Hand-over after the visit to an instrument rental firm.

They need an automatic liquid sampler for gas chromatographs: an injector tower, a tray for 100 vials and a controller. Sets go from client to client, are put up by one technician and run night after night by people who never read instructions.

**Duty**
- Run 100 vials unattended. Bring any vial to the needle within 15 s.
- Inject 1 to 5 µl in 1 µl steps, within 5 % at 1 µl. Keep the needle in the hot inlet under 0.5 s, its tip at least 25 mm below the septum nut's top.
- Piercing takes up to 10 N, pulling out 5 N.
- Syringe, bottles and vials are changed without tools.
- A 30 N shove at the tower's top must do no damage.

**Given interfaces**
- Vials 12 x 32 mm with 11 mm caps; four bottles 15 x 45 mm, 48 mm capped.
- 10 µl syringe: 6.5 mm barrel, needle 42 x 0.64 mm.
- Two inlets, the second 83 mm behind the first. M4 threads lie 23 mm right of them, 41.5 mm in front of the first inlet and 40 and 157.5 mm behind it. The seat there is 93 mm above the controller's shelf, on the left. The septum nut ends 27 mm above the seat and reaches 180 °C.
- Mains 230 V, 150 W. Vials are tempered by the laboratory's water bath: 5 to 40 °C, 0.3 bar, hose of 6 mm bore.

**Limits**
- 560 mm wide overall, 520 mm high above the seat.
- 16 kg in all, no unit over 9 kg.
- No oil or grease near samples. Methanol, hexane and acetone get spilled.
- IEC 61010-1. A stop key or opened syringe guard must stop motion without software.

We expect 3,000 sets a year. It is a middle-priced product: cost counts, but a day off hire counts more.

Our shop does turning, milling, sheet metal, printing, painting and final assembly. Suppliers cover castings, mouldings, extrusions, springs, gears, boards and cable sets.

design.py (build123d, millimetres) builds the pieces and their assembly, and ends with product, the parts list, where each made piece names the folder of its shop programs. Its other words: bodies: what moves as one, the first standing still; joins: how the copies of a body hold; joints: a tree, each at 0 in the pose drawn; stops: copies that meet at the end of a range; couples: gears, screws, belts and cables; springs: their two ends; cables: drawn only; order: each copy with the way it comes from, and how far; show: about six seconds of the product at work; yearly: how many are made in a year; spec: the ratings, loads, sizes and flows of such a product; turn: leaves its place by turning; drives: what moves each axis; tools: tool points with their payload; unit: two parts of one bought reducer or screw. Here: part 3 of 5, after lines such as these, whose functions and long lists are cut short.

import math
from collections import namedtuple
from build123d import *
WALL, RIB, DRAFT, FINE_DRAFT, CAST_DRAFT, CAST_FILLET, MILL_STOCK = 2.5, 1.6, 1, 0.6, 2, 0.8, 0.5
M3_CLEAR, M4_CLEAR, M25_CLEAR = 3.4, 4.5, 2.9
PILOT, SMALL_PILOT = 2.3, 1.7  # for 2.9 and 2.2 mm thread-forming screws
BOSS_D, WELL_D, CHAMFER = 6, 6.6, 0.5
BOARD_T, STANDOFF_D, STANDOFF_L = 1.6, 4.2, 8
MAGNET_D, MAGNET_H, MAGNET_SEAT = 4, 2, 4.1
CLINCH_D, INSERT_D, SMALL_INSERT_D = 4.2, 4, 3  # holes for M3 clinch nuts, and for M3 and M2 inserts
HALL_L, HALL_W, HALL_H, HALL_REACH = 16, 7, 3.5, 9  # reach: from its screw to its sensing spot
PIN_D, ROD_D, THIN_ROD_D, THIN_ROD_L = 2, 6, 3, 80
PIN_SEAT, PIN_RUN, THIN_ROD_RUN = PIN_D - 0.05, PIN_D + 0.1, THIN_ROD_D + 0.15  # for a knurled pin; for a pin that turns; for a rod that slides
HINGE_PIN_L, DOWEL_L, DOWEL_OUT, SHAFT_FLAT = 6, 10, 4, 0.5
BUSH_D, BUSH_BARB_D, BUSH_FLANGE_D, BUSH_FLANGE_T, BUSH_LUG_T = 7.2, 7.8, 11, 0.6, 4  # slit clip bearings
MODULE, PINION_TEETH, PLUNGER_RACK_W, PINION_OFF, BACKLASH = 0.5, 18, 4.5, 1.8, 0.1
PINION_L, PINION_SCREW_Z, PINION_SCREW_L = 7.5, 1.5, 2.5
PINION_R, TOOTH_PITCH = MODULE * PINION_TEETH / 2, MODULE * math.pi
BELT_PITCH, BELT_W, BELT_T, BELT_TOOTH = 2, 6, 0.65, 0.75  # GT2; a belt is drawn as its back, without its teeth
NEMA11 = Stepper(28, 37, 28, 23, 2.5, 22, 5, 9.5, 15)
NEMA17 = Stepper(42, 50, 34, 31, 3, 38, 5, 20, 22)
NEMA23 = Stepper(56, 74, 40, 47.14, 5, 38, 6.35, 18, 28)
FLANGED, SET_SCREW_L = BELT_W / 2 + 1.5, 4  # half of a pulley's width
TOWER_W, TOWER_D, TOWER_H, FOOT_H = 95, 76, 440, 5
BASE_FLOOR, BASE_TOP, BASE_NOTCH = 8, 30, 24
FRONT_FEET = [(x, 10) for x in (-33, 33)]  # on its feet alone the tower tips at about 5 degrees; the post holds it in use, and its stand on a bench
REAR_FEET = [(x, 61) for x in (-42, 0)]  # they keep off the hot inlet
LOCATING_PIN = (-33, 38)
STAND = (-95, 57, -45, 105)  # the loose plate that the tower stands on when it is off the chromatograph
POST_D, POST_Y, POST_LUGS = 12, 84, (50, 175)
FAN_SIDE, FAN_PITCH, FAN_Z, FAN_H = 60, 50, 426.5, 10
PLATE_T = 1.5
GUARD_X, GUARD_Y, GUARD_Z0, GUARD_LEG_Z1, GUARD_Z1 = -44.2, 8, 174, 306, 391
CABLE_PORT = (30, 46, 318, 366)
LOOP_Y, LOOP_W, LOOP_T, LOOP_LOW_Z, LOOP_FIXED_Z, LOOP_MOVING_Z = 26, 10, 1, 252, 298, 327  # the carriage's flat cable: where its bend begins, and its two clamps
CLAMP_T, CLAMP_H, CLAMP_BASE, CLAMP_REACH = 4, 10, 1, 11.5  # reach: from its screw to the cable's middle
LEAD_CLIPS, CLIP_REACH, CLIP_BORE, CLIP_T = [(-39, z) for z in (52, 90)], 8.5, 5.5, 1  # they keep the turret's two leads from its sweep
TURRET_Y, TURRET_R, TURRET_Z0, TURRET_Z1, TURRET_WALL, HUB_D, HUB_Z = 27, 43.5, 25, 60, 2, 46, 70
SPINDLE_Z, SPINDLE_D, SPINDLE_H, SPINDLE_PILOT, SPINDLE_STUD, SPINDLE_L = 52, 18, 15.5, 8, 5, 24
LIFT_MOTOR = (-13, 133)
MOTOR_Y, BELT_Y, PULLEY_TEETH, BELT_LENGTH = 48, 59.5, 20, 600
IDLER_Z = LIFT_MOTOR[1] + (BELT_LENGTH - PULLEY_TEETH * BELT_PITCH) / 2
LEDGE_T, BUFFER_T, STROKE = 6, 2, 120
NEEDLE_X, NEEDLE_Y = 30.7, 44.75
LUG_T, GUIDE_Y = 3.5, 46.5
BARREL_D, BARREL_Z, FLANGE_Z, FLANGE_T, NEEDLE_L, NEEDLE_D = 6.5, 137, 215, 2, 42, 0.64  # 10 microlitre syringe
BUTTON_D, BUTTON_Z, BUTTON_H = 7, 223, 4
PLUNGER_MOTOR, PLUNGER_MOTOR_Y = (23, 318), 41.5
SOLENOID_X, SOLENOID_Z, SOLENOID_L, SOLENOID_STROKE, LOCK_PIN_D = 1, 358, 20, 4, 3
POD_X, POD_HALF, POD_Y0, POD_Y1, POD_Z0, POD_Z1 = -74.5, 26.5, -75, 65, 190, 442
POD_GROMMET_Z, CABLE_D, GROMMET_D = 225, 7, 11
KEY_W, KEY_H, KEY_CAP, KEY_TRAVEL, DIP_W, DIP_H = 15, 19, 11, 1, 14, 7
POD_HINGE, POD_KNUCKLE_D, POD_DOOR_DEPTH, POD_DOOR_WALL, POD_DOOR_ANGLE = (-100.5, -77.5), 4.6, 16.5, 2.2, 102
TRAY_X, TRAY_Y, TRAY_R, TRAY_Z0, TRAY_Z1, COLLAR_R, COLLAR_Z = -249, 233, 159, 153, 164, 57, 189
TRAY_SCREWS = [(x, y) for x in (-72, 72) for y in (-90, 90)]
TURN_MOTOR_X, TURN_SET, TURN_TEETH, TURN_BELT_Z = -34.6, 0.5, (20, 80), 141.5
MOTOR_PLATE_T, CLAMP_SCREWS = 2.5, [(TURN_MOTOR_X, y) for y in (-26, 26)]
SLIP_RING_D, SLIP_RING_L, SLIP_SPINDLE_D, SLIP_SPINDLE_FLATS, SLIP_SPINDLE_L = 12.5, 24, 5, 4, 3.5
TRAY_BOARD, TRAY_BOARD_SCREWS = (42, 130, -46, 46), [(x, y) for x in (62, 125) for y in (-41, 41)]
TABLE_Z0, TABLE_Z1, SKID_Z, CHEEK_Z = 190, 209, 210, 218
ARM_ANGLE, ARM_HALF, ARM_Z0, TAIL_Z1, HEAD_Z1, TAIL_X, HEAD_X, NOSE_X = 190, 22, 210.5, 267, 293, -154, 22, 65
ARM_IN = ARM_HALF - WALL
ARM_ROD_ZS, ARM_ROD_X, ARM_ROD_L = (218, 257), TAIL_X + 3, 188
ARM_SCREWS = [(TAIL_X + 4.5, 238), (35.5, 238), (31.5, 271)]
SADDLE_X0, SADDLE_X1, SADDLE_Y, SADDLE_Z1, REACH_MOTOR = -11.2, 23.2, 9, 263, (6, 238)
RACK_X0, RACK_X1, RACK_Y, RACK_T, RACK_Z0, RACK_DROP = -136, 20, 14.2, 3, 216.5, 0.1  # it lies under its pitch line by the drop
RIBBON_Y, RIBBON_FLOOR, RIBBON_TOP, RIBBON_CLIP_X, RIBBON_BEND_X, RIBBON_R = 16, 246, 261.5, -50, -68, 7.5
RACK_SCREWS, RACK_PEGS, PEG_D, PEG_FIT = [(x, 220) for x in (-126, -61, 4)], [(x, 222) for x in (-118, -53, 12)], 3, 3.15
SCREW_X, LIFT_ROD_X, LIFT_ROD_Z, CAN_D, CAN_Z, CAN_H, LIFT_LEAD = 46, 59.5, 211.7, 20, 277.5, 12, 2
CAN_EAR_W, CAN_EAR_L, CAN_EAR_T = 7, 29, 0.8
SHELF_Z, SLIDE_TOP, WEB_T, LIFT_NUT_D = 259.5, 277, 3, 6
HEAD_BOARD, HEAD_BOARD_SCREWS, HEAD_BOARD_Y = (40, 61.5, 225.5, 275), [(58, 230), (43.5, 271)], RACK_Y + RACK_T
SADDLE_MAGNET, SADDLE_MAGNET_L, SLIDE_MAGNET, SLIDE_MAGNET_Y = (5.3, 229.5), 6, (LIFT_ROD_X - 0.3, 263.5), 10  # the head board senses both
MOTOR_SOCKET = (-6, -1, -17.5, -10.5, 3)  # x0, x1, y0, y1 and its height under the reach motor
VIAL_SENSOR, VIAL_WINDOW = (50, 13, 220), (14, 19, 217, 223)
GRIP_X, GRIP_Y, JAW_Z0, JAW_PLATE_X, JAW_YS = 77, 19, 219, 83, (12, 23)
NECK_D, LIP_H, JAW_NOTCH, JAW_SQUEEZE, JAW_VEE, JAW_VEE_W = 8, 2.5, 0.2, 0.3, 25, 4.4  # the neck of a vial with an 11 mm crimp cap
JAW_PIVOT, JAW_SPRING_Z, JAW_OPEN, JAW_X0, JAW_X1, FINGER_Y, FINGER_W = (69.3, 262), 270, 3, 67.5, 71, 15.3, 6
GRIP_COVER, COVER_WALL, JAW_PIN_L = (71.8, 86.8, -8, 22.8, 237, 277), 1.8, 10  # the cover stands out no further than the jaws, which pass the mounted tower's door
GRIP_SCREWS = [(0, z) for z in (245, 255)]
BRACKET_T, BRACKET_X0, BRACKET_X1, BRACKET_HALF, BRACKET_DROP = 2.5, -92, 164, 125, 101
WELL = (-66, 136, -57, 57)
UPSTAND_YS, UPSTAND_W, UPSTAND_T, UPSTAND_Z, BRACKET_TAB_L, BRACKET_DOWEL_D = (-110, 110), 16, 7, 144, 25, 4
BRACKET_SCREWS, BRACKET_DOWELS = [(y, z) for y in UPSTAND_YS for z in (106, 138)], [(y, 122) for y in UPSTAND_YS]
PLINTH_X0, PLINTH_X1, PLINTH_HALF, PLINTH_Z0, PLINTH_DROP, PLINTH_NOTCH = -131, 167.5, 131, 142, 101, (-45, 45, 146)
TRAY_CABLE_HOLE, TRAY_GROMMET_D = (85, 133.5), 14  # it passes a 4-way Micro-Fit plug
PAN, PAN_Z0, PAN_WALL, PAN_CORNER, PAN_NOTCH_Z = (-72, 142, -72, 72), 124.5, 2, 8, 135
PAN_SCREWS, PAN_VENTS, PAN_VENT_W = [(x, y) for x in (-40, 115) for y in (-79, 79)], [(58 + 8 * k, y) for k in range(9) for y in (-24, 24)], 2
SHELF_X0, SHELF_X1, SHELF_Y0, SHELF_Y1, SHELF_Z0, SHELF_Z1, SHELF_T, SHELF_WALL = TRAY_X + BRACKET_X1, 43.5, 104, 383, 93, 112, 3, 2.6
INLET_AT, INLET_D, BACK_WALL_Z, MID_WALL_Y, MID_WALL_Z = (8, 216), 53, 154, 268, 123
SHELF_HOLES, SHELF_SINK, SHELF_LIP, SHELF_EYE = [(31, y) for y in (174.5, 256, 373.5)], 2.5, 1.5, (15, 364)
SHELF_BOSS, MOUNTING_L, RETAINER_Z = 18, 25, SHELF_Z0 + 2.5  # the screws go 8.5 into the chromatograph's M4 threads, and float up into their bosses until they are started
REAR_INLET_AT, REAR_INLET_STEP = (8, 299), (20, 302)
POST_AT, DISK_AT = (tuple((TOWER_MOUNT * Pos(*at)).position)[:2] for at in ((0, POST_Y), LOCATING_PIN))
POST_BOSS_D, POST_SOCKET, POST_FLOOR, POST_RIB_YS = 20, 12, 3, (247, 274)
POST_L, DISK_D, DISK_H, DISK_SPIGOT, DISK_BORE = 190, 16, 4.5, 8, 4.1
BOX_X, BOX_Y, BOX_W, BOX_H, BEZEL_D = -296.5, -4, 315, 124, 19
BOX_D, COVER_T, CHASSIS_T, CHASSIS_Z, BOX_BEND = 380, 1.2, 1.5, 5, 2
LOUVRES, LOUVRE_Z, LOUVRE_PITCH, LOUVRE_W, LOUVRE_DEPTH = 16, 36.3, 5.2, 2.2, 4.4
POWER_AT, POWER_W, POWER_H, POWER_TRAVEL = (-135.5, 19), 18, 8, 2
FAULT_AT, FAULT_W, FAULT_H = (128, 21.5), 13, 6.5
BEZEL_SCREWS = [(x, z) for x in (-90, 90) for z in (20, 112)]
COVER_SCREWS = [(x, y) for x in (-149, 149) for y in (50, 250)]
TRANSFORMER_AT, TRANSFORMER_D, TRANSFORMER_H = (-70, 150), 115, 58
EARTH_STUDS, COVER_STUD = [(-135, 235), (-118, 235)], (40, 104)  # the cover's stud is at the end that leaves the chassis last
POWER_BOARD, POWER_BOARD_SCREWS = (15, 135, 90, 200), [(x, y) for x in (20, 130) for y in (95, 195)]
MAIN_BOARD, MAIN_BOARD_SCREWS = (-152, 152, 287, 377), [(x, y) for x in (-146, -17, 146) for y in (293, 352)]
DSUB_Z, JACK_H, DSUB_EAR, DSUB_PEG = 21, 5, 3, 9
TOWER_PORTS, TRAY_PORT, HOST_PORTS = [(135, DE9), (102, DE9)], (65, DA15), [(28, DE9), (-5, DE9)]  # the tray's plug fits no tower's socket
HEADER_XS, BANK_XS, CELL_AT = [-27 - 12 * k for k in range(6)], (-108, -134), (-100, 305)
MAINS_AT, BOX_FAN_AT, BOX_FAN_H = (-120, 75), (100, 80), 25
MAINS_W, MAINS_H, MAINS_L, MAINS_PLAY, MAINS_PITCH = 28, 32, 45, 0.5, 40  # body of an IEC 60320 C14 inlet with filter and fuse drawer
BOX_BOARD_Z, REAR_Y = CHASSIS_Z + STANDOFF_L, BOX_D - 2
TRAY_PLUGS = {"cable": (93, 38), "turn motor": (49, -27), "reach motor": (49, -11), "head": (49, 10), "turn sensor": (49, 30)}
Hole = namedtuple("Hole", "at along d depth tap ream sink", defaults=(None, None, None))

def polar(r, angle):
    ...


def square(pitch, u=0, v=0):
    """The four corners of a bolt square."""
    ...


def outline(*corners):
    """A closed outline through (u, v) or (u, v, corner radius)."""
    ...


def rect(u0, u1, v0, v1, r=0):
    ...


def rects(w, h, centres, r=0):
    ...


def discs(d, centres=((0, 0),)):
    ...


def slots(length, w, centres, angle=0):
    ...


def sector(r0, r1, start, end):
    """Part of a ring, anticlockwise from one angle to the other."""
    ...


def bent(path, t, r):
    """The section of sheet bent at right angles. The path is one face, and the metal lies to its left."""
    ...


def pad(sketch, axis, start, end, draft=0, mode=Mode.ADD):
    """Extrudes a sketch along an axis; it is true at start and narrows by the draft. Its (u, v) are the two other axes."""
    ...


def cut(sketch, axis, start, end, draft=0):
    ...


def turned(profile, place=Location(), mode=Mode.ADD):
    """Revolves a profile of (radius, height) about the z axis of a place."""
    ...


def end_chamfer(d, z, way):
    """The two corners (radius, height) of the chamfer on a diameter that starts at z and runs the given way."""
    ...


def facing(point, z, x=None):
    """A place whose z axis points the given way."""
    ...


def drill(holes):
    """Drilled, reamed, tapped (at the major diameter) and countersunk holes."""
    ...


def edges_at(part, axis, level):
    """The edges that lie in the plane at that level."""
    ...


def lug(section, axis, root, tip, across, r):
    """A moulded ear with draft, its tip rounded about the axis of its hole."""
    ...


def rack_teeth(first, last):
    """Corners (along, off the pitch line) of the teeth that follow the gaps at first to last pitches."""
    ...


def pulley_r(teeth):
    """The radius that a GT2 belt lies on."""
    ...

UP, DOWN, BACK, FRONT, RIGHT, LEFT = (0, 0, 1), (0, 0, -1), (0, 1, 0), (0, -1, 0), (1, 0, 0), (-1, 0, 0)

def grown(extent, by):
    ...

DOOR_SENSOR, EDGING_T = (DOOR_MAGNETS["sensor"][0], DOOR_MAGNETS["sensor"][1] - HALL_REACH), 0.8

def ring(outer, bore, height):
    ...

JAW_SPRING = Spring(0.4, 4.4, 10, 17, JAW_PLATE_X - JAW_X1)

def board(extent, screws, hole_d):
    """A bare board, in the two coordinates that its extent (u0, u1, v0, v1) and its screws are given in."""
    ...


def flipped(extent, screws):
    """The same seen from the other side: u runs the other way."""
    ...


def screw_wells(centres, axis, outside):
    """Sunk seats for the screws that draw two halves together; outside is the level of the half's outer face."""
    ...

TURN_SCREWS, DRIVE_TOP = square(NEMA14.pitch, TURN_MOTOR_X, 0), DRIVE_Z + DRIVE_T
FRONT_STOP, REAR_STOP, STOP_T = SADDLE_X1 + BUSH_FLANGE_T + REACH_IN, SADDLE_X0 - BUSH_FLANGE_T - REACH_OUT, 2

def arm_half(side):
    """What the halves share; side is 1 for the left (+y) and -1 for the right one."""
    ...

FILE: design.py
def make_arm_left():
    end = ARM_ROD_X + ARM_ROD_L + 0.5
    with BuildPart() as half:
        add(arm_half(1))
        for z0, z1 in ((ARM_ROD_ZS[0] - 5.5, ARM_ROD_ZS[0] + 6), (ARM_ROD_ZS[1] - 6, TAIL_Z1 - 2)):  # ribs that seat the rods and stop the saddle
            for x in (FRONT_STOP, end):
                pad(rect(x, x + STOP_T, z0, z1), "y", ARM_IN, 0, FINE_DRAFT)
            pad(rect(REAR_STOP - STOP_T, REAR_STOP, max(z0, TABLE_Z1 + 4.5), z1), "y", ARM_IN, 0, FINE_DRAFT)  # it passes over the saddle's screws
        cut(discs(ROD_D, [(0, z) for z in ARM_ROD_ZS]), "x", ARM_ROD_X, end)
        pad(discs(BOSS_D, ARM_SCREWS), "y", ARM_IN, 0, FINE_DRAFT)
        cut(discs(PILOT, ARM_SCREWS), "y", 0, 17, FINE_DRAFT)
        pad(discs(BOSS_D, RACK_SCREWS + HEAD_BOARD_SCREWS), "y", ARM_IN, RACK_Y + RACK_T)
        cut(discs(SMALL_INSERT_D, RACK_SCREWS + HEAD_BOARD_SCREWS), "y", RACK_Y, ARM_HALF - 1.3)
        for x, z in RACK_PEGS:  # they set the rack's height from the rods' seats
            turned([(0, 0), (PEG_D / 2 + 0.1, 0), (PEG_D / 2, ARM_IN - RACK_Y - RACK_T), *end_chamfer(PEG_D, ARM_IN - RACK_Y, -1)[::-1], (0, ARM_IN - RACK_Y)], facing((x, ARM_IN, z), FRONT))
        # The head's ribbon rolls on a shelf beside the saddle, behind a clip
        shelf = rect(REAR_STOP + 6, FRONT_STOP, RIBBON_FLOOR - RIB, RIBBON_FLOOR) + rect(RIBBON_CLIP_X, RIBBON_CLIP_X + 6, RIBBON_FLOOR + 1.1, RIBBON_FLOOR + 1.1 + RIB)
        pad(shelf, "y", ARM_IN, RIBBON_Y - 3, FINE_DRAFT)
        # The vial sensor looks through the nose at the glass of a lifted vial
        x, y, z = VIAL_SENSOR
        pad(discs(BOSS_D, [(x, z)]), "y", ARM_IN, y, DRAFT)
        cut(discs(PILOT, [(x, z)]), "y", y, ARM_HALF - 1)
        cut(rect(*VIAL_WINDOW, 1), "x", NOSE_X - WALL - 0.5, NOSE_X)
    return half.part


def make_arm_right():
    with BuildPart() as half:
        add(arm_half(-1))
        screw_wells(ARM_SCREWS, "y", -ARM_HALF)
        for x0, x1 in ((TAIL_X + WALL / 2, REAR_STOP - 0.5), (FRONT_STOP + 0.5, FRONT_STOP + 4.5)):  # they press the rods home
            pad(rects(x1 - x0, 2, [((x0 + x1) / 2, z) for z in ARM_ROD_ZS]), "y", -ARM_IN, -ROD_D / 2, FINE_DRAFT)
    return half.part


def make_reach_rack():
    """u along the arm, v the height. Its middle hole and two slots fit the arm's pegs; the screws only hold it down."""
    teeth = [(REACH_MOTOR[0] + s, REACH_MOTOR[1] - PINION_R - RACK_DROP + h) for s, h in rack_teeth(-90, 7)]
    with BuildPart() as rack:
        pad(outline((RACK_X0, RACK_Z0), (RACK_X1, RACK_Z0), (RACK_X1, teeth[0][1]), *teeth[::-1], (RACK_X0, teeth[0][1])), "z", 0, RACK_T)
        cut(discs(2.4, RACK_SCREWS) + discs(PEG_FIT, RACK_PEGS[1:2]) + slots(PEG_FIT + 1, PEG_FIT, RACK_PEGS[::2]), "z", 0, RACK_T)
    return rack.part


def make_head_board():
    return board(HEAD_BOARD, HEAD_BOARD_SCREWS, 2.4)


SLIDE_PLATE_T, SLIDE_FOOT = 5, 240


def make_gripper_slide():
    nose, plate = NOSE_X - WALL - 0.3, JAW_PLATE_X - SLIDE_PLATE_T
    with BuildPart() as slide:
        pad(outline((nose - 1, SHELF_Z), (plate, SHELF_Z), (plate, SLIDE_FOOT), (JAW_PLATE_X, SLIDE_FOOT), (JAW_PLATE_X, 274), (NOSE_X + 3, 274), (NOSE_X, SLIDE_TOP), (nose - 1, SLIDE_TOP)),
            "y", -WEB_T / 2, WEB_T / 2)
        pad(rect(plate, JAW_PLATE_X, SLIDE_FOOT, 260), "y", -4, 4)
        pad(outline((SCREW_X - 5, -5, 4.5), (nose, -5), (nose, 5), (SCREW_X - 5, 5, 4.5)), "z", SHELF_Z, SHELF_Z + LUG_T)
        pad(outline((LIFT_ROD_X - 3, -3, 2.9), (nose, -3), (nose, 3), (LIFT_ROD_X - 3, 3, 2.9)), "z", SHELF_Z, SLIDE_TOP)
        pad(discs(5.9, [SLIDE_MAGNET]), "y", 0, SLIDE_MAGNET_Y, FINE_DRAFT)
        cut(discs(MAGNET_SEAT, [SLIDE_MAGNET]), "y", SLIDE_MAGNET_Y, SLIDE_MAGNET_Y - MAGNET_H)
        cut(discs(3, [SLIDE_MAGNET]), "y", SLIDE_MAGNET_Y, 3.5, FINE_DRAFT)
        cut(discs(THIN_ROD_RUN, [(LIFT_ROD_X, 0)]) + discs(LIFT_NUT_D - 0.08, [(SCREW_X, 0)]), "z", SHELF_Z - 1, SLIDE_TOP)
        cut(discs(SMALL_PILOT, GRIP_SCREWS), "x", plate, JAW_PLATE_X)
    return slide.part


JAW_BACK, JAW_LIP = JAW_PLATE_X + 2, JAW_Z0 + LIP_H
JAW_LUG_YS = (FINGER_Y - FINGER_W / 2 - 2.4, FINGER_Y + FINGER_W / 2 + 0.2)
SPUR_Z, JAW_EDGE = 233.5, JAW_LUG_YS[1] + 2.2


def make_fixed_jaw():
    """The vial's neck comes in and leaves sideways, along the lip that carries its cap."""
    y0, y1 = JAW_YS
    cusp = GRIP_X + NECK_D / 2 - JAW_NOTCH
    with BuildPart() as jaw:
        pad(outline((y0, JAW_Z0), (y1, JAW_Z0), (y1, SPUR_Z + 3), (JAW_EDGE, SPUR_Z + 3), (JAW_EDGE, 274.5, 1), (-5.5, 274.5, 1), (-5.5, 239.5, 1), (y0, 239.5)), "x", JAW_BACK, JAW_PLATE_X)
        pad(rect(y0, y1, JAW_Z0, SPUR_Z + 3), "x", JAW_PLATE_X, GRIP_X + 1, DRAFT)
        cut(discs(2 * (JAW_PLATE_X - GRIP_X) - 0.2, [(GRIP_X, GRIP_Y)]) + rect(GRIP_X, JAW_PLATE_X - 0.1, GRIP_Y, y1 + 1), "z", JAW_LIP, SPUR_Z - 1.5)
        mouth = outline((GRIP_X, GRIP_Y), (cusp, GRIP_Y), (cusp, y1 - 1.5), (cusp + 1.2, y1), (GRIP_X, y1))
        cut(discs(NECK_D, [(GRIP_X, GRIP_Y)]) + mouth, "z", JAW_Z0 - 1, JAW_LIP)
        cut(rect(y0 + 2, JAW_EDGE, SPUR_Z + 1.2, SPUR_Z + 5), "x", GRIP_X, JAW_PLATE_X, DRAFT)
        for y in JAW_LUG_YS:
            add(lug(rect(y, y + 2.2, JAW_PIVOT[1] - 3, JAW_PIVOT[1] + 3), "x", JAW_PLATE_X, JAW_PIVOT[0] - 2.7, Axis.Y, 2.6))
        cut(discs(PIN_SEAT, [JAW_PIVOT]), "y", JAW_LUG_YS[0], y1)
        pad(discs(3.2, [(FINGER_Y, JAW_SPRING_Z)]), "x", JAW_PLATE_X, JAW_PLATE_X - 3, CAST_DRAFT)
        cut(discs(2.4, GRIP_SCREWS), "x", JAW_PLATE_X, JAW_BACK)
    return jaw.part


def jaw_vee():
    """The notch that draws the neck to its seat, and the ramp that leads it in; v runs from the finger's middle."""
    seat, side = GRIP_Y - FINGER_Y, JAW_YS[1] - FINGER_Y
    apex = GRIP_X - NECK_D / 2 / math.cos(math.radians(JAW_VEE)) + JAW_SQUEEZE
    crest = apex + JAW_VEE_W / 2 * math.tan(math.radians(JAW_VEE))
    return outline((crest, -FINGER_W / 2), (crest, seat - JAW_VEE_W / 2), (apex, seat), (crest, seat + JAW_VEE_W / 2), (apex, side), (GRIP_X, side), (GRIP_X, -FINGER_W / 2))


def make_hinged_jaw():
    """Its spring presses above the pivot; with no vial, the spur stops it on the fixed jaw. Its end is thin enough to pass between two caps."""
    hook, thin = GRIP_X - NECK_D / 2 + 1, JAW_X0 + 1
    lip = [(thin, JAW_Z0 - 0.5, 2), (hook, JAW_Z0 + 0.5), (hook, JAW_LIP), (JAW_X1, JAW_LIP)]
    with BuildPart() as jaw:
        pad(outline((JAW_X0, 279, 1), (JAW_X0, SPUR_Z + 6), (thin, SPUR_Z - 4), *lip, (JAW_X1, SPUR_Z - 1),
                    (GRIP_X + 1, SPUR_Z - 1), (GRIP_X + 1, SPUR_Z + 1), (JAW_X1, SPUR_Z + 1), (JAW_X1, 279)) + discs(5.4, [JAW_PIVOT]), "y", -FINGER_W / 2, FINGER_W / 2)
        pad(outline((thin, JAW_LIP + 3), *lip, (JAW_X1, JAW_LIP + 3)), "y", FINGER_W / 2, JAW_YS[1] - FINGER_Y)
        cut(jaw_vee(), "z", JAW_Z0 - 1, JAW_LIP)
        cut(discs(PIN_RUN, [JAW_PIVOT]), "y", -FINGER_W / 2, FINGER_W / 2)
        pad(discs(3.2, [(0, JAW_SPRING_Z)]), "x", JAW_X1, JAW_X1 + 3, CAST_DRAFT)
    return jaw.part


def make_jaw_spring():
    return ring(JAW_SPRING.outer, JAW_SPRING.outer - 2 * JAW_SPRING.wire, JAW_SPRING.fitted)


def gripper_notch():
    """The jaws reach down through it."""
    return rect(JAW_YS[0] - 0.4, GRIP_COVER[3] - COVER_WALL, GRIP_COVER[4] - 1, GRIP_COVER[4] + 3)


def make_gripper_cover():
    (x0, x1, y0, y1, z0, z1), wall = GRIP_COVER, COVER_WALL
    with BuildPart() as cover:
        pad(rect(y0, y1, z0, z1, 1.5), "x", x0, x1, FINE_DRAFT)
        fillet(edges_at(cover, "x", x1), 1)
        cut(rect(y0 + wall, y1 - wall, z0 + wall, z1 - wall), "x", x0, JAW_BACK, FINE_DRAFT)
        cut(gripper_notch(), "x", x0, JAW_BACK, FINE_DRAFT)
        cut(discs(2.4, GRIP_SCREWS), "x", JAW_BACK, x1)
    return cover.part


def make_tray_board():
    peg = (TRAY_PLUGS["cable"][0], TRAY_BOARD[3] - 5.1)  # of the Micro-Fit socket
    return board(*flipped(TRAY_BOARD, TRAY_BOARD_SCREWS + [peg]), 3.2)


# ---------------------------------------------------------------- brackets

BRACKET_Z1 = TRAY_Z0 - WALL
BOX_EDGE = BOX_X + BOX_W / 2 - TRAY_X

def make_tray_bracket():
    """Each cheek ends in a tab, which two screws and a dowel hold to an upstand of the injector bracket."""
    t, near, half = BRACKET_T, BRACKET_X1 - 2 * BRACKET_T, BRACKET_HALF
    cheek = outline((BRACKET_X0, BRACKET_Z1), (BRACKET_X0, BOX_H + 9), (BRACKET_X0 + 13, BOX_H), (BOX_EDGE + 3, BOX_H), (near - 10, BRACKET_DROP), (near, BRACKET_DROP), (near, BRACKET_Z1))
    tab = bent([(near - 1, -half), (BRACKET_X1, -half), (BRACKET_X1, BRACKET_TAB_L - half)], t, t)
    fit = BRACKET_DOWEL_D + 0.2
    with BuildPart() as bracket:
        pad(bent([(half, BRACKET_DROP), (half, BRACKET_Z1), (-half, BRACKET_Z1), (-half, BRACKET_DROP)], t, t), "x", BRACKET_X0, near)
        pad(cheek, "y", -half, half, mode=Mode.INTERSECT)
        mirror(pad(tab, "z", BRACKET_DROP, UPSTAND_Z - 1), Plane.XZ)
        cut(rect(*WELL, 6) + discs(M3_CLEAR, TRAY_SCREWS) + discs(CLINCH_D, PAN_SCREWS), "z", BRACKET_Z1 - t, BRACKET_Z1)
        cut(discs(M4_CLEAR + 0.3, BRACKET_SCREWS) + discs(fit, BRACKET_DOWELS[:1]) + slots(fit + 1.5, fit, BRACKET_DOWELS[1:]), "x", BRACKET_X1 - t, BRACKET_X1)
        cut(discs(TRAY_GROMMET_D, [TRAY_CABLE_HOLE]), "y", half - t, half)
    return bracket.part


PAN_Z1 = BRACKET_Z1 - BRACKET_T


def pan_room(inset):
    return rect(*grown(PAN, -inset), PAN_CORNER - inset)


def pan_notch():
    """The tray's cable lies in it; as (x, z)."""
    x, half = TRAY_PLUGS["cable"][0], CABLE_D / 2 + 0.5
    return outline((x - half - 0.3, PAN_Z1), (x - half, PAN_NOTCH_Z, 3.5), (x + half, PAN_NOTCH_Z, 3.5), (x + half + 0.3, PAN_Z1))


def make_tray_pan():
    """Shuts in the tray's board, belt and slip ring from below. Its slots let air in and drips out."""
    floor = PAN_Z0 + PAN_WALL
    with BuildPart() as pan:
        pad(pan_room(0), "z", PAN_Z1, PAN_Z0, DRAFT)
        fillet(edges_at(pan, "z", PAN_Z0), PAN_WALL + 1)
        pad(slots(24, 12, [(x, y - math.copysign(6, y)) for x, y in PAN_SCREWS], 90), "z", PAN_Z1, PAN_Z1 - PAN_WALL)
        with BuildPart(mode=Mode.SUBTRACT) as room:
            pad(pan_room(PAN_WALL), "z", PAN_Z1, floor, DRAFT)
            fillet(edges_at(room, "z", floor), 1)
        cut(pan_notch(), "y", PAN[3] - PAN_WALL - 1, PAN[3])
        cut(discs(M3_CLEAR, PAN_SCREWS), "z", PAN_Z1 - PAN_WALL, PAN_Z1)
        cut(slots(36, PAN_VENT_W, PAN_VENTS, 90), "z", PAN_Z0, floor)
    return pan.part


def plinth_outline(inset):
    x0, half, lean = PLINTH_X0 + inset, PLINTH_HALF - inset, inset / 3
    return outline((x0, -92 + lean, 6), (x0 + 30 - 2 * lean, -half, 6), (PLINTH_X1 - inset, -half, 4 - inset), (PLINTH_X1 - inset, half, 4 - inset), (x0 + 30 - 2 * lean, half, 6), (x0, 92 - lean, 6))


def plinth_underside():
    """What lies under the skirt's edge, from the front: the cheeks reach down beside the controller."""
    x0, x1, z = PLINTH_NOTCH
    return outline((-200, 50), (-200, PLINTH_Z0), (x0, PLINTH_Z0), (x0 + 1, z), (x1 - 1, z), (x1, PLINTH_Z0), (BOX_EDGE - 10, PLINTH_Z0), (BRACKET_X1 - 16, PLINTH_DROP),
                   (BRACKET_X1 - 1, PLINTH_DROP), (BRACKET_X1, SHELF_Z1 + 2), (240, SHELF_Z1 + 2), (240, 50))


def upstand_notches():
    return rects(12, UPSTAND_W + 3, [(PLINTH_X1, y) for y in UPSTAND_YS])


def make_bracket_cover():
    with BuildPart() as cover:
        pad(plinth_outline(0), "z", PLINTH_DROP, TRAY_Z0, FINE_DRAFT)
        fillet(edges_at(cover, "z", TRAY_Z0), 1.5)
        cut(plinth_outline(WALL), "z", PLINTH_DROP, BRACKET_Z1, FINE_DRAFT)
        cut(plinth_underside(), "y", -140, 140)
        cut(upstand_notches(), "z", PLINTH_DROP, UPSTAND_Z + 1, DRAFT)
        pad(rect(*grown(WELL, RIB), 6 + RIB), "z", TRAY_Z0, TRAY_Z0 + 2)  # this lip keeps drips from the board
        cut(rect(*WELL, 6) + discs(M3_CLEAR, TRAY_SCREWS) + discs(7.5, PAN_SCREWS), "z", BRACKET_Z1, TRAY_Z0 + 2)
    return cover.part


UPSTANDS, POST_Z = [TRAY_Y + y for y in UPSTAND_YS], SHELF_Z1 - POST_SOCKET
UPSTAND_CAST_X, UPSTAND_STEP = SHELF_X0 - 3 * MILL_STOCK, BRACKET_DROP - 1
SHELF_DRILLED = [
    *[Hole((SHELF_X0, TRAY_Y + y, z), RIGHT, 3.3, 10.5, tap=4) for y, z in BRACKET_SCREWS],
    *[Hole((SHELF_X0, TRAY_Y + y, z), RIGHT, BRACKET_DOWEL_D - 0.2, UPSTAND_T + 2, ream=BRACKET_DOWEL_D - 0.02) for y, z in BRACKET_DOWELS],
    Hole((*POST_AT, POST_Z), DOWN, 5.5, POST_FLOOR + 1),
    Hole((*DISK_AT, SHELF_Z1), DOWN, DISK_SPIGOT - 0.2, SHELF_T + 1.5, ream=DISK_SPIGOT),
]


def shelf_notches():
    return rects(11, 9, [(SHELF_X1, y) for y in (158, 209)])


def boss_hollows():
    return rects(SHELF_BOSS - 3.6, SHELF_BOSS - 5.2, [(x + 0.8, y) for x, y in SHELF_HOLES], 2.5)


def shelf_overhang():
    """The deck stands out over the right wall; as (x, z)."""
    x, under = SHELF_X1 - SHELF_LIP, SHELF_Z1 - SHELF_T
    return outline((x, under), (SHELF_X1 + 30, under), (SHELF_X1 + 30, SHELF_Z0), (x - 0.3, SHELF_Z0))


def make_injector_bracket(machined=True):
    """Screws onto the chromatograph over its two inlets; each screw's hollow boss stands on it, as the rim does. The tray's two upstands and the post's socket are milled in one set-up."""
    x0, x1, y0, y1, under, boss = SHELF_X0 + MILL_STOCK, SHELF_X1, SHELF_Y0, SHELF_Y1, SHELF_Z1 - SHELF_T, POST_Z - POST_FLOOR
    across = lambda ys, t: rects(x1 - x0 - 4, t, [((x0 + x1 - SHELF_LIP) / 2, y) for y in ys])
    with BuildPart() as shelf:
        pad(rect(x0, x1, y0, y1, 2), "z", SHELF_Z0, SHELF_Z1, DRAFT)
        for y in UPSTANDS:
            pad(rect(UPSTAND_CAST_X, SHELF_X0 + UPSTAND_T, y - UPSTAND_W / 2, y + UPSTAND_W / 2, 0.95), "z", SHELF_Z0, UPSTAND_Z, DRAFT)
        cut(rect(x0 + SHELF_WALL, x1 - SHELF_LIP - SHELF_WALL, y0 + SHELF_WALL, y1 - SHELF_WALL, 2), "z", SHELF_Z0, under, CAST_DRAFT)
        pad(across([165, *UPSTANDS], SHELF_WALL), "z", under, SHELF_Z0 + 3, CAST_DRAFT)
        pad(across(POST_RIB_YS, 3), "z", under, SHELF_Z0 + 1, CAST_DRAFT)  # they carry the post's socket
        fillet(edges_at(shelf, "z", under), CAST_FILLET)
        pad(rects(11, 9, [(x0 + 6.5, y) for y in UPSTANDS], 1), "z", under + 1, BRACKET_DROP, CAST_DRAFT)
        pad(discs(POST_BOSS_D, [POST_AT]) + rect(POST_AT[0] - 1.5, POST_AT[0] + 1.5, POST_RIB_YS[0], POST_AT[1]), "z", under + 1, boss, CAST_DRAFT)
        cut(shelf_overhang(), "y", y0, y1)
        pad(rect(-62, x1 - 3, y1 - 4.4, y1 - 0.6), "z", SHELF_Z1, BACK_WALL_Z, DRAFT)
        pad(rect(5, x1 - 4, MID_WALL_Y, MID_WALL_Y + 3), "z", SHELF_Z1, MID_WALL_Z, CAST_DRAFT)
        for x, y, top in ((-20, y1 - 3, BACK_WALL_Z - 2), (-50, y1 - 3, BACK_WALL_Z - 2), (17, MID_WALL_Y + 1, MID_WALL_Z)):  # gussets
            with BuildPart():
                pad(rect(x - 1.6, x + 1.6, y - 10, y), "z", SHELF_Z1, top, DRAFT)
                pad(outline((y, SHELF_Z1), (y, top), (y - 1.5, top), (y - 9, SHELF_Z1)), "x", x - 2, x + 2, mode=Mode.INTERSECT)
        with BuildPart():  # two more brace each upstand
            x, top = SHELF_X0 + UPSTAND_T - 2, UPSTAND_Z - 1
            pad(rects(18, 3, [(x + 9, y + side * (UPSTAND_W / 2 - 3)) for y in UPSTANDS for side in (-1, 1)]), "z", SHELF_Z1, top, DRAFT)
            pad(outline((x, SHELF_Z1), (x, top), (x + 2, top), (x + 17, SHELF_Z1)), "y", y0, y1, mode=Mode.INTERSECT)
        for x, y in SHELF_HOLES:  # each boss runs into the right wall
            left, right, half = x - SHELF_BOSS / 2, x1 - SHELF_LIP - 0.5, SHELF_BOSS / 2
            pad(outline((left, y - half, 4), (right, y - half), (right, y + half), (left, y + half, 4)), "z", under, SHELF_Z0, CAST_DRAFT)
        cut(boss_hollows(), "z", SHELF_Z0, under - SHELF_SINK, CAST_DRAFT)
        cut(discs(8.6, SHELF_HOLES), "z", SHELF_Z1, SHELF_Z1 - SHELF_SINK, 5)
        window = discs(INLET_D, [REAR_INLET_AT]) - rect(REAR_INLET_STEP[0], x1, REAR_INLET_STEP[1], y1, 3) - rect(x0, x1, y0, POST_RIB_YS[1] + 3.5)
        cut(discs(INLET_D, [INLET_AT]) + window + discs(4, [SHELF_EYE]), "z", SHELF_Z1, under, 3)
        cut(discs(M4_CLEAR + 0.3, SHELF_HOLES), "z", SHELF_Z1 - SHELF_SINK, under - SHELF_SINK, 3)
        cut(shelf_notches(), "z", SHELF_Z0, SHELF_Z0 + 7, 3)
        cut(discs(POST_D - 2 * MILL_STOCK, [POST_AT]), "z", SHELF_Z1, POST_Z + MILL_STOCK, CAST_DRAFT)
        if machined:
            cut(rect(UPSTAND_CAST_X, SHELF_X0, y0, y1), "z", UPSTAND_STEP, UPSTAND_Z)
            cut(discs(POST_D, [POST_AT]), "z", SHELF_Z1, POST_Z)
            drill(SHELF_DRILLED)
    return shelf.part


POST_HOLE, POST_TIP = Hole((0, 0, -POST_SOCKET), UP, 4.2, POST_SOCKET, tap=5), [(POST_D / 2 - 1.5, POST_L), (POST_D / 2, POST_L - 3)]
POST_FOOT = [*end_chamfer(POST_D - 0.03, -POST_SOCKET, 1), ((POST_D - 0.03) / 2, 0), (POST_D / 2, 1)]
DISK_PROFILE = [*end_chamfer(DISK_SPIGOT + 0.03, -SHELF_T, 1), ((DISK_SPIGOT + 0.03) / 2, 0), (DISK_D / 2, 0), (DISK_D / 2, DISK_H)]


def make_mounting_post():
    """In the bracket the socket takes its bending, and the screw only keeps it there; on the loose stand the screw alone holds it upright."""
    with BuildPart() as post:
        turned([(0, POST_L), *POST_TIP, *POST_FOOT[::-1], (0, -POST_SOCKET)])
        drill([POST_HOLE])
    return post.part


def make_locating_disk():
    with BuildPart() as disk:
        turned([(DISK_BORE / 2, -SHELF_T), *DISK_PROFILE, (DISK_BORE / 2, DISK_H)])
    return disk.part


def make_stand_plate():
    """Its holes let in the tower's feet and pin, so that the base bears on it; it is open under the inlet hole."""
    with BuildPart() as plate:
        pad(rect(*STAND, 10), "z", 0, FOOT_H)
        cut(discs(12, FRONT_FEET + REAR_FEET) + discs(5, [LOCATING_PIN]) + rect(21, 46, 32, 60, 3), "z", 0, FOOT_H)
        drill([Hole((0, POST_Y, 0), UP, 5.5, FOOT_H + 1, sink=11.3)])
    return plate.part


# ---------------------------------------------------------------- controller

BOX_Z0, FRONT_Y = CHASSIS_Z - COVER_T, BEZEL_D + 0.3
LOUVRE_ZS = [LOUVRE_Z + LOUVRE_PITCH * k for k in range(LOUVRES)]


def louvre_slots():
    """The second from the top is shut behind the name plate."""
    return rects(BOX_W + 10, LOUVRE_W, [(0, z) for z in LOUVRE_ZS]) - rect(-147, -97, LOUVRE_ZS[-2] - 2, LOUVRE_ZS[-2] + 2)


def make_bezel():
    half = BOX_W / 2
    with BuildPart() as bezel:
        pad(rect(-half, half, BOX_Z0, BOX_H), "y", BEZEL_D, 0, DRAFT)
        fillet(edges_at(bezel, "y", 0).sort_by(Axis.Z)[-1], 6)
        fillet([e for e in bezel.edges() if abs(e.center().X) > half - 1 and e.center().Y < BEZEL_D - 1 and e.center().Z > BOX_Z0 + 1], 2.2)
        with BuildPart(mode=Mode.SUBTRACT) as room:
            pad(rect(-half + WALL, half - WALL, BOX_Z0 + WALL, BOX_H - WALL), "y", BEZEL_D, WALL, DRAFT)
            fillet(edges_at(room, "y", WALL).sort_by(Axis.Z)[-1], 3.5)
        pad(rect(-half + 2, half - 2, LOUVRE_ZS[0] - 3.5, LOUVRE_ZS[-1] + 3), "y", WALL, LOUVRE_DEPTH)
        pad(rects(2, LOUVRE_ZS[-1] - LOUVRE_ZS[0] + 6, [(45 * k - 135, (LOUVRE_ZS[0] + LOUVRE_ZS[-1]) / 2) for k in range(7)]), "y", LOUVRE_DEPTH, 12, DRAFT)
        pad(discs(BOSS_D, BEZEL_SCREWS), "y", WALL, FRONT_Y, FINE_DRAFT)
        cut(louvre_slots(), "y", 0, LOUVRE_DEPTH, DRAFT)
        cut(discs(PILOT, BEZEL_SCREWS), "y", FRONT_Y, 5, FINE_DRAFT)
        cut(rects(POWER_W + 2, POWER_H + 2.4, [POWER_AT]) + rects(FAULT_W, FAULT_H, [FAULT_AT]), "y", 0, WALL)
    return bezel.part


POWER_STEM, POWER_CAP_L = 3.3, 12


def make_power_button():
    with BuildPart() as button:
        pad(rects(POWER_W, POWER_H, [(0, 0)], 0.8), "z", 0, POWER_CAP_L, DRAFT)
        cut(rects(4, POWER_H - 3, [(-5.5, 0), (5.5, 0)]), "z", 0, POWER_CAP_L - 2, DRAFT)
        cut(rects(POWER_STEM - 0.1, POWER_STEM - 0.1, [(0, 0)]), "z", 0, POWER_CAP_L - 3)
    return button.part


POWER_SCREWS = [(POWER_AT[0] + x, POWER_AT[1]) for x in (-10, 10)]
MAINS_SCREWS = [(MAINS_AT[0] + x, MAINS_AT[1]) for x in (-MAINS_PITCH / 2, MAINS_PITCH / 2)]
BOX_FAN_SCREWS = square(FAN_PITCH, *BOX_FAN_AT)
BOX_STANDOFFS = POWER_BOARD_SCREWS + MAIN_BOARD_SCREWS
PORTS, PLUGGED = [*TOWER_PORTS, TRAY_PORT, *HOST_PORTS], [TOWER_PORTS[0], TRAY_PORT]


def jacks(ports):
    """The two screws of each D-sub."""
    return [(x + side * size.jack_pitch / 2, DSUB_Z) for x, size in ports for side in (-1, 1)]


def port_openings():
    return sum((rects(size.shell + 3, 11, [(x, DSUB_Z)], 2) + slots(size.jack_pitch + 3.2, 3.2, [(x, DSUB_Z)]) for x, size in PORTS), Sketch())


def make_chassis():
    t, top, rear = CHASSIS_T, BOX_H - COVER_T - 0.2, REAR_Y + CHASSIS_T
    half = BOX_W / 2 - COVER_T - BOX_BEND
    with BuildPart() as chassis:
        pad(bent([(FRONT_Y, top), (FRONT_Y, CHASSIS_Z), (rear, CHASSIS_Z), (rear, top)], t, t), "x", -half, half)
        cut(discs(STANDOFF_D, BOX_STANDOFFS + COVER_SCREWS) + discs(6.6, [TRANSFORMER_AT]) + discs(4, EARTH_STUDS), "z", CHASSIS_Z, CHASSIS_Z + t)
        cut(discs(M3_CLEAR, BEZEL_SCREWS + POWER_SCREWS) + discs(8, [POWER_AT]) + rects(FAULT_W, FAULT_H, [FAULT_AT])
            + slots(60, 5, [(12 * k - 90, 75) for k in range(16)], 90), "y", FRONT_Y, FRONT_Y + t)
        cut(port_openings() + rects(9, 7, [(x, DSUB_Z - 2) for x in HEADER_XS]) + rects(22, 7, [(x, DSUB_Z - 2) for x in BANK_XS])
            + rects(MAINS_W + MAINS_PLAY, MAINS_H + MAINS_PLAY, [MAINS_AT], 2) + discs(CLINCH_D, MAINS_SCREWS) + discs(M4_CLEAR, BOX_FAN_SCREWS)
            + rects(18, 11, [(-half, COVER_STUD[1])], 2)  # the cover's earth stud and its lead pass this notch
            + sum((slots(2 * math.sqrt(28 ** 2 - z * z) - 2, 4, [(BOX_FAN_AT[0], BOX_FAN_AT[1] + z)]) for z in range(-21, 22, 7)), Sketch()), "y", REAR_Y, rear)
    return chassis.part


def make_controller_cover():
    half, tuck = BOX_W / 2, 18
    with BuildPart() as cover:
        pad(bent([(half - tuck, BOX_Z0), (half, BOX_Z0), (half, BOX_H), (-half, BOX_H), (-half, BOX_Z0), (tuck - half, BOX_Z0)], COVER_T, BOX_BEND), "y", FRONT_Y, BOX_D)
        cut(discs(M3_CLEAR, COVER_SCREWS), "z", BOX_Z0, CHASSIS_Z)
        cut(discs(4, [COVER_STUD]), "x", -half, COVER_T - half)
    return cover.part


def make_power_board():
    return board(POWER_BOARD, POWER_BOARD_SCREWS, 3.2)


def make_main_board():
    pegs = [(x, REAR_Y - DSUB_PEG) for x, _ in jacks(PORTS)] + [(CELL_AT[0] + dx, CELL_AT[1]) for dx in (-8.5, 8.5)]  # of the D-subs and the cell's holder
    return board(MAIN_BOARD, MAIN_BOARD_SCREWS + pegs, 3.2)


# ---------------------------------------------------------------- bought parts

PAN_HEADS = {2: (4, 1.6), 2.2: (4.2, 1.8), 2.5: (5, 2.1), 2.9: (5.5, 2.4), 3: (5.6, 2.4), 4: (8, 3.1), 5: (9.5, 3.7), 6: (10.5, 3.3)}


def make_pan_screw(d, length, pointed=False):
    across, high = PAN_HEADS[d]
    tip, lead = (0.1 * d, 0.8 * d) if pointed else (0.38 * d, 0.12 * d)
    with BuildPart() as screw:
        turned([(0, high), (0.3 * across, high), (across / 2, 0.45 * high), (across / 2, 0), (d / 2, 0), (d / 2, lead - length), (tip, -length), (0, -length)])
        cut(rects(0.9 * d, 0.22 * d, [(0, 0)]) + rects(0.22 * d, 0.9 * d, [(0, 0)]), "z", high, 0.4 * high)
    return screw.part


def hexagon(across):
    return outline(*(polar(across / math.sqrt(3), 60 * k) for k in range(6)))


def make_cap_screw(d, length):
    head = {2.5: 4.5, 3: 5.5, 4: 7}[d]
    with BuildPart() as screw:
        pad(discs(d), "z", -length, 0)
        pad(discs(head), "z", 0, d)
        cut(hexagon(0.8 * d), "z", d, 0.45 * d)
    return screw.part


def make_sunk_screw(length, d=3):
    with BuildPart() as screw:
        turned([(0, 0), (1.12 * d, 0), (d / 2, -0.62 * d), (d / 2, -length), (0, -length)])
        cut(hexagon({3: 2, 5: 3}[d]), "z", 0, -1.3)
    return screw.part


def make_set_screw(length, d=3):
    with BuildPart() as screw:
        turned([(0, 0), (d / 2, 0), (d / 2, 0.12 * d - length), (0.38 * d, -length), (0, -length)])
        cut(hexagon(d / 2), "z", 0, -d / 2)
    return screw.part


def make_rod(d, length):
    with BuildPart() as rod:
        pad(discs(d), "z", 0, length)
        chamfer(rod.edges().filter_by(GeomType.CIRCLE), 0.2)
    return rod.part


def make_grooved_rod(d, length, clip, z):
    """The clip's groove starts at z."""
    with BuildPart() as rod:
        add(make_rod(d, length))
        cut(discs(d) - discs(clip.groove), "z", z - 0.02, z + clip.t + 0.02)
    return rod.part


def make_clip(clip):
    """It opens toward +x."""
    with BuildPart() as spring:
        pad(discs(clip.outer) - discs(clip.groove) - rect(0, clip.outer, -0.42 * clip.groove, 0.42 * clip.groove), "z", 0, clip.t)
    return spring.part


def make_jack_screw():
    with BuildPart() as jack:
        pad(hexagon(5), "z", 0, JACK_H)
        pad(discs(3), "z", 0, -JACK_H)
        cut(discs(3), "z", JACK_H, 0.5)
    return jack.part


def make_revolved(*profile):
    with BuildPart() as part:
        turned(profile)
    return part.part


def make_nut(d):
    across, high = {2.5: (5, 2), 3: (5.5, 2.4), 4: (7, 3.2)}[d]
    with BuildPart() as nut:
        pad(hexagon(across) - discs(d), "z", 0, high)
    return nut.part


def make_foot(d, height):
    return make_revolved((0, 0), (d / 2, 0), (0.42 * d, -height), (0, -height))


def make_bush(wall):
    """It closes on its slit to pass the hole, and its barb springs out behind the wall."""
    bore, r, barb = ROD_D / 2 + 0.03, BUSH_D / 2, BUSH_FLANGE_T + wall + 0.1
    with BuildPart() as bush:
        turned([(bore, 0), (BUSH_FLANGE_D / 2, 0), (BUSH_FLANGE_D / 2, BUSH_FLANGE_T), (r, BUSH_FLANGE_T), (r, barb), (BUSH_BARB_D / 2, barb), (r - 0.1, barb + 1), (bore, barb + 1)])
        cut(rect(0, BUSH_FLANGE_D, -0.9, 0.9), "z", 0, barb + 1)
    return bush.part


def make_edging():
    """Lines the guard's cable port."""
    with BuildPart() as edging:
        pad(rect(*grown(CABLE_PORT, EDGING_T), 5 + EDGING_T), "x", GUARD_X, GUARD_X + PLATE_T)
        for x, way in ((GUARD_X, -1), (GUARD_X + PLATE_T, 1)):
            pad(rect(*grown(CABLE_PORT, 2), 7), "x", x, x + way * EDGING_T)
        cut(rect(*CABLE_PORT, 5), "x", GUARD_X - 1, GUARD_X + 3)
    return edging.part


def make_lift_motor():
    with BuildPart() as motor:
        turned([(0, -2), (3, -2), (3, 0), (CAN_D / 2, 0), (CAN_D / 2, CAN_H), (0, CAN_H)])
        pad(slots(CAN_EAR_L, CAN_EAR_W, [(0, 0)], 90) - discs(2.2, [(0, -12.5), (0, 12.5)]), "z", 0, CAN_EAR_T)
        cut(discs(3.1), "z", -2, CAN_H - 2)
    return motor.part


def make_insert(d, length):
    return make_revolved((d / 2, 0), (d / 2 + 0.5, 0), (d / 2 + 0.5, -length), (d / 2, -length))


def make_snap_bush(hole_d, length):
    """Lines a hole for leads; its flange lies under z = 0."""
    r = hole_d / 2 + 0.02
    return make_revolved((r - 0.8, -1), (r + 1.2, -1), (r + 1.2, 0), (r, 0), (r, length + 1), (r - 0.8, length + 1))


def make_grommet(hole_d):
    """For a wall from z = 0 to WALL; its tail points out."""
    r, bore = hole_d / 2, CABLE_D
    return make_revolved((bore / 2, -2), (r + 2, -2), (r + 2, -0.1), (r, -0.1), (r, WALL), (r + 2, WALL), (bore / 2 + 1.5, 12), (bore / 2, 12))


def make_buffer():
    with BuildPart() as buffer:
        Torus((ROD_D + BUFFER_T) / 2, BUFFER_T / 2)
    return buffer.part


def make_stator(motor):
    """Its face lies at z = 0. The largest is round behind its flange; the turret's carries an encoder and is held from behind."""
    face = rects(motor.side, motor.side, [(0, 0)]) & discs(motor.corners)
    with BuildPart() as stator:
        pad(face, "z", 0, -5)
        pad(discs(motor.side - 1) if motor is NEMA23 else face, "z", -5, -motor.length)
        if motor is NEMA23:
            fillet(edges_at(stator, "z", -motor.length), 2.5)
        pad(discs(motor.pilot), "z", 0, 9 if motor is NEMA17 else 1.6)
        cut(discs(motor.screw, square(motor.pitch)), "z", *((-motor.length, 6 - motor.length) if motor is NEMA17 else (0, -5)))
        cut(discs(motor.shaft + 0.1), "z", 3 - motor.length, 9)
        cut(discs(motor.rotor + 0.4), "z", 6.5 - motor.length, -5.5)
    return stator.part


def make_reach_stator():
    """It has a four-way socket of 1 mm pitch underneath; its x points down, and its y along the arm's -x."""
    x0, x1, y0, y1, high = MOTOR_SOCKET
    side, rear, mouth = NEMA11.side / 2, REACH_MOTOR[0] - x0, REACH_MOTOR[0] - x1
    with BuildPart() as stator:
        add(make_stator(NEMA11))
        pad(rect(side - 1, side + high, mouth, rear), "z", y0 - SADDLE_Y, y1 - SADDLE_Y)
        cut(rect(side + 0.6, side + high - 0.6, mouth, rear - 1.5), "z", y0 - SADDLE_Y + 1, y1 - SADDLE_Y - 1)
    return stator.part


def make_rotor(motor):
    with BuildPart() as rotor:
        pad(discs(motor.shaft), "z", 3 - motor.length, motor.reach)
        chamfer(edges_at(rotor, "z", motor.reach), 0.3)
        pad(discs(motor.rotor), "z", 6.7 - motor.length, -5.7)
        if motor is NEMA11:
            cut(rect(-motor.shaft, SHAFT_FLAT - motor.shaft / 2, -motor.shaft, motor.shaft), "z", PINION_OFF, motor.reach)
    return rotor.part


def pulley_profile(teeth, bore):
    r, inner = pulley_r(teeth), FLANGED - 1
    return [(bore / 2, FLANGED), (r + 2.2, FLANGED), (r + 2.2, inner), (r, inner), (r, -inner), (r + 2.2, -inner), (r + 2.2, -FLANGED), (bore / 2, -FLANGED)]


def make_pulley(pulley):
    """The belt's middle lies at z = 0, the hub below it."""
    with BuildPart() as wheel:
        turned(pulley_profile(pulley.teeth, pulley.bore))
        pad(discs(pulley.hub) - discs(pulley.bore), "z", -FLANGED, -FLANGED - pulley.hub_h)
        cut(discs(3, [(0, -FLANGED - pulley.hub_h / 2)]), "x", 0, pulley.hub)
    return wheel.part


def hub_screw(pulley, flat=0):
    return facing((pulley.bore / 2 - flat + SET_SCREW_L, 0, -FLANGED - pulley.hub_h / 2), RIGHT)


def make_slip_spindle():
    with BuildPart() as spindle:
        pad(discs(SLIP_SPINDLE_D), "z", -SLIP_SPINDLE_L, SLIP_RING_L - 2)
        cut(rects(SLIP_SPINDLE_D, 2, [(0, side * (SLIP_SPINDLE_FLATS / 2 + 1)) for side in (-1, 1)]), "z", -SLIP_SPINDLE_L, -0.5)
    return spindle.part


def make_belt(teeth, distance):
    """Round a pulley at the origin and one along +x."""
    def loop(r0, r1):
        angle = math.degrees(math.acos((r0 - r1) / distance))
        (a, b), (c, d) = polar(r0, angle), polar(r1, angle)
        return discs(2 * r0) + discs(2 * r1, [(distance, 0)]) + outline((a, b), (a, -b), (distance + c, -d), (distance + c, d))

    radii = [pulley_r(t) for t in teeth]
    with BuildPart() as belt:
        pad(loop(*(r + BELT_T for r in radii)) - loop(*radii), "z", -BELT_W / 2, BELT_W / 2)
    return belt.part


def make_fan(height, hole_d):
    with BuildPart() as fan:
        pad(rects(FAN_SIDE, FAN_SIDE, [(0, 0)], 4) - discs(FAN_SIDE - 3) - discs(hole_d, square(FAN_PITCH)), "z", 0, height)
        pad(rects(FAN_SIDE - 1, 3, [(0, 0)]) + rects(3, FAN_SIDE - 1, [(0, 0)]), "z", 0, 1.5)
        pad(discs(26), "z", 0, height - 1)
        for k in range(7):
            pad(sector(12, 27.5, 360 * k / 7, 360 * k / 7 + 32), "z", height / 2 - 1, height / 2 + 1)
    return fan.part


def make_blocks(*blocks, less=()):
    """A simple unit: blocks (x0, x1, y0, y1, z0, z1), less holes (sketch, axis, from, to)."""
    with BuildPart() as unit:
        for x0, x1, y0, y1, z0, z1 in blocks:
            pad(rect(x0, x1, y0, y1), "z", z0, z1)
        for hole in less:
            cut(*hole)
    return unit.part


HOOD_Y, HOOD_T = CHASSIS_T + JACK_H, 8.5


def dsub_ears(size):
    return [(x, z - BOX_BOARD_TOP) for x, z in jacks([(0, size)])]


def make_dsub(size, pins=False):
    """It stands on its board, and its face lies at y = 0."""
    half, shell = size.jack_pitch / 2 + DSUB_EAR, size.shell / 2
    flange, threads = (-half, half, -12.5, 0, 0, 12.6), (discs(3, dsub_ears(size)), "y", 0, -5)
    if pins:
        return make_blocks(flange, (-shell - 0.5, shell + 0.5, 0, 7, 1.7, 11.1), less=[threads, (rect(-shell, shell, 2.2, 10.6), "y", 1, 7)])
    return make_blocks(flange, (-shell, shell, 0, 7, 2.2, 10.6), less=[threads])


def make_dsub_plug(size):
    half, shell, back = size.jack_pitch / 2 + DSUB_EAR, size.shell / 2, HOOD_Y + HOOD_T
    return make_blocks((-shell - 0.7, shell + 0.7, CHASSIS_T, HOOD_Y, 1.5, 11.3), (-half, half, HOOD_Y, back, -1, 13.8), (-shell - 0.5, shell + 0.5, back, 36, 0, 12.8),
                       less=[(rect(-shell - 0.05, shell + 0.05, 2.15, 10.65), "y", 0, 7.2), (discs(3.2, dsub_ears(size)), "y", HOOD_Y, back)])


def make_mains_inlet():
    """The drawer for the 5 x 20 fuse lies beside the mouth, and opens only when the cord is out."""
    drawer = rects(25, 9.4, [(0, 10)], 1) - rects(24, 8.4, [(0, 10)], 0.5) + rects(6, 1.5, [(0, 6.2)])
    with BuildPart() as inlet:
        pad(rects(MAINS_PITCH + 10, MAINS_H + 4, [(0, 0)], 4), "z", 0, 3)
        pad(rects(MAINS_W, MAINS_H, [(0, 0)], 2), "z", 0, -MAINS_L)
        cut(discs(M3_CLEAR, [(-MAINS_PITCH / 2, 0), (MAINS_PITCH / 2, 0)]), "z", 0, 3)
        cut(rects(24, 16.5, [(0, -5.5)], 3), "z", 3, -14)
        cut(drawer, "z", 3, 1)
    return inlet.part


def make_hall_switch():
    return make_blocks((-HALL_W / 2, HALL_L - HALL_W / 2, -HALL_W / 2, HALL_W / 2, 0, HALL_H), less=[(discs(3.2), "z", 0, HALL_H)])


def make_cable_clamp():
    """About its screw; its lid latches down on the flat cable, which runs along y."""
    edge = CLAMP_REACH + LOOP_W / 2
    return make_blocks((-4, 4, -CLAMP_H / 2, CLAMP_H / 2, 0, 2), (4, edge + 2.5, -CLAMP_H / 2, CLAMP_H / 2, 0, CLAMP_T),
                       less=[(discs(3.2), "z", 0, 2), (rect(edge - LOOP_W - 0.3, edge + 0.3, CLAMP_BASE, CLAMP_BASE + LOOP_T), "y", -CLAMP_H, CLAMP_H)])


def make_lead_clip():
    """About its screw; its loop hangs beside the boss, and the leads run along y."""
    eye = [(CLIP_REACH, CLIP_T - CLIP_BORE / 2)]
    with BuildPart() as clip:
        pad(rect(-4, CLIP_REACH, 0, 2 * CLIP_T) + discs(CLIP_BORE + 2 * CLIP_T, eye) - discs(CLIP_BORE, eye), "y", -4, 4)
        cut(discs(3.2), "z", 0, 2 * CLIP_T)
    return clip.part


def make_vial_sensor():
    """It looks along +x from beside its flange."""
    return make_blocks((-3.5, 12, -3.5, 3.5, 0, 2), (4, 12, -3.5, 3.5, -6, 0), less=[(discs(3.2), "z", 0, 2)])


def make_syringe_barrel():
    return make_revolved((0, BARREL_Z - NEEDLE_L), (0.2, BARREL_Z - NEEDLE_L), (NEEDLE_D / 2, BARREL_Z - NEEDLE_L + 1), (NEEDLE_D / 2, BARREL_Z), (BARREL_D / 2, BARREL_Z),
                         (BARREL_D / 2, FLANGE_Z), (5, FLANGE_Z), (5, FLANGE_Z + FLANGE_T), (0.5, FLANGE_Z + FLANGE_T), (0.5, BARREL_Z + 12), (0, BARREL_Z + 12))


def make_syringe_plunger():
    return make_revolved((0, BARREL_Z + 12), (0.47, BARREL_Z + 12), (0.47, BUTTON_Z), (BUTTON_D / 2, BUTTON_Z), (BUTTON_D / 2, BUTTON_Z + BUTTON_H), (0, BUTTON_Z + BUTTON_H))


def make_lamp():
    with BuildPart() as lamp:
        pad(discs(5.8), "z", 0, 3)
        pad(discs(5), "z", 3, 10.4)
        fillet(edges_at(lamp, "z", 10.4), 2.3)
    return lamp.part


def make_dip_bank():
    levers = [(2.54 * k - 5.8, 2.54 * k - 4.4, 1.2 * (-1) ** k - 0.9, 1.2 * (-1) ** k + 0.9, 5.5, 6.7) for k in range(5)]
    return make_blocks((0.2 - DIP_W / 2, DIP_W / 2 - 0.2, 0.2 - DIP_H / 2, DIP_H / 2 - 0.2, 0, 5.5), *levers)


def make_knob():
    with BuildPart() as knob:
        pad(discs(4), "z", 3, 7.6)
        pad(discs(11), "z", 7.6, 8.6)
        pad(discs(11) & rects(11, 5.5, [(0, 0)]), "z", 8.6, 10.6)
        cut(rects(4, 1, [(0, 0)]), "z", 9.6, 10.6)
    return knob.part


# ---------------------------------------------------------------- places

TRAY, BOX = Pos(TRAY_X, TRAY_Y, 0), Pos(BOX_X, BOX_Y, 0)
ARM = TRAY * Rot(0, 0, ARM_ANGLE)
TURRET, POD, NEEDLE = Pos(0, TURRET_Y, 0), Pos(POD_X, 0, 0), Pos(NEEDLE_X, NEEDLE_Y, 0)

POD_DOOR = Pos(*POD_HINGE, 0) * Rot(0, 0, -POD_DOOR_ANGLE)
TURRET_MOTOR = Pos(0, TURRET_Y, BASE_FLOOR + NEMA17.length)
SPINDLE = Pos(0, TURRET_Y, SPINDLE_Z)
CARRIAGE_MOTOR = facing((LIFT_MOTOR[0], MOTOR_Y, LIFT_MOTOR[1]), BACK, RIGHT)
CARRIAGE_WHEEL = CARRIAGE_MOTOR * Pos(0, 0, BELT_Y - MOTOR_Y)
IDLER = facing((LIFT_MOTOR[0], BELT_Y, IDLER_Z), BACK)
PLUNGER_DRIVE = facing((PLUNGER_MOTOR[0], PLUNGER_MOTOR_Y, PLUNGER_MOTOR[1]), BACK, RIGHT)
SOLENOID = Pos(SOLENOID_X, GUIDE_Y, SOLENOID_Z)
TURN_DRIVE = TRAY * facing((TURN_MOTOR_X, 0, DRIVE_TOP + MOTOR_PLATE_T), DOWN, LEFT)
TURN_WHEEL = TRAY * facing((TURN_MOTOR_X, 0, TURN_BELT_Z), DOWN, LEFT)
COLUMN_WHEEL = ARM * facing((0, 0, TURN_BELT_Z), DOWN, BACK)
REACH_DRIVE = ARM * facing((REACH_MOTOR[0], SADDLE_Y, REACH_MOTOR[1]), BACK, DOWN)
PINION_SCREW = facing((SHAFT_FLAT - NEMA11.shaft / 2 - PINION_SCREW_L, 0, PINION_OFF + PINION_SCREW_Z), LEFT)
LIFT_DRIVE = ARM * Pos(SCREW_X, 0, CAN_Z)
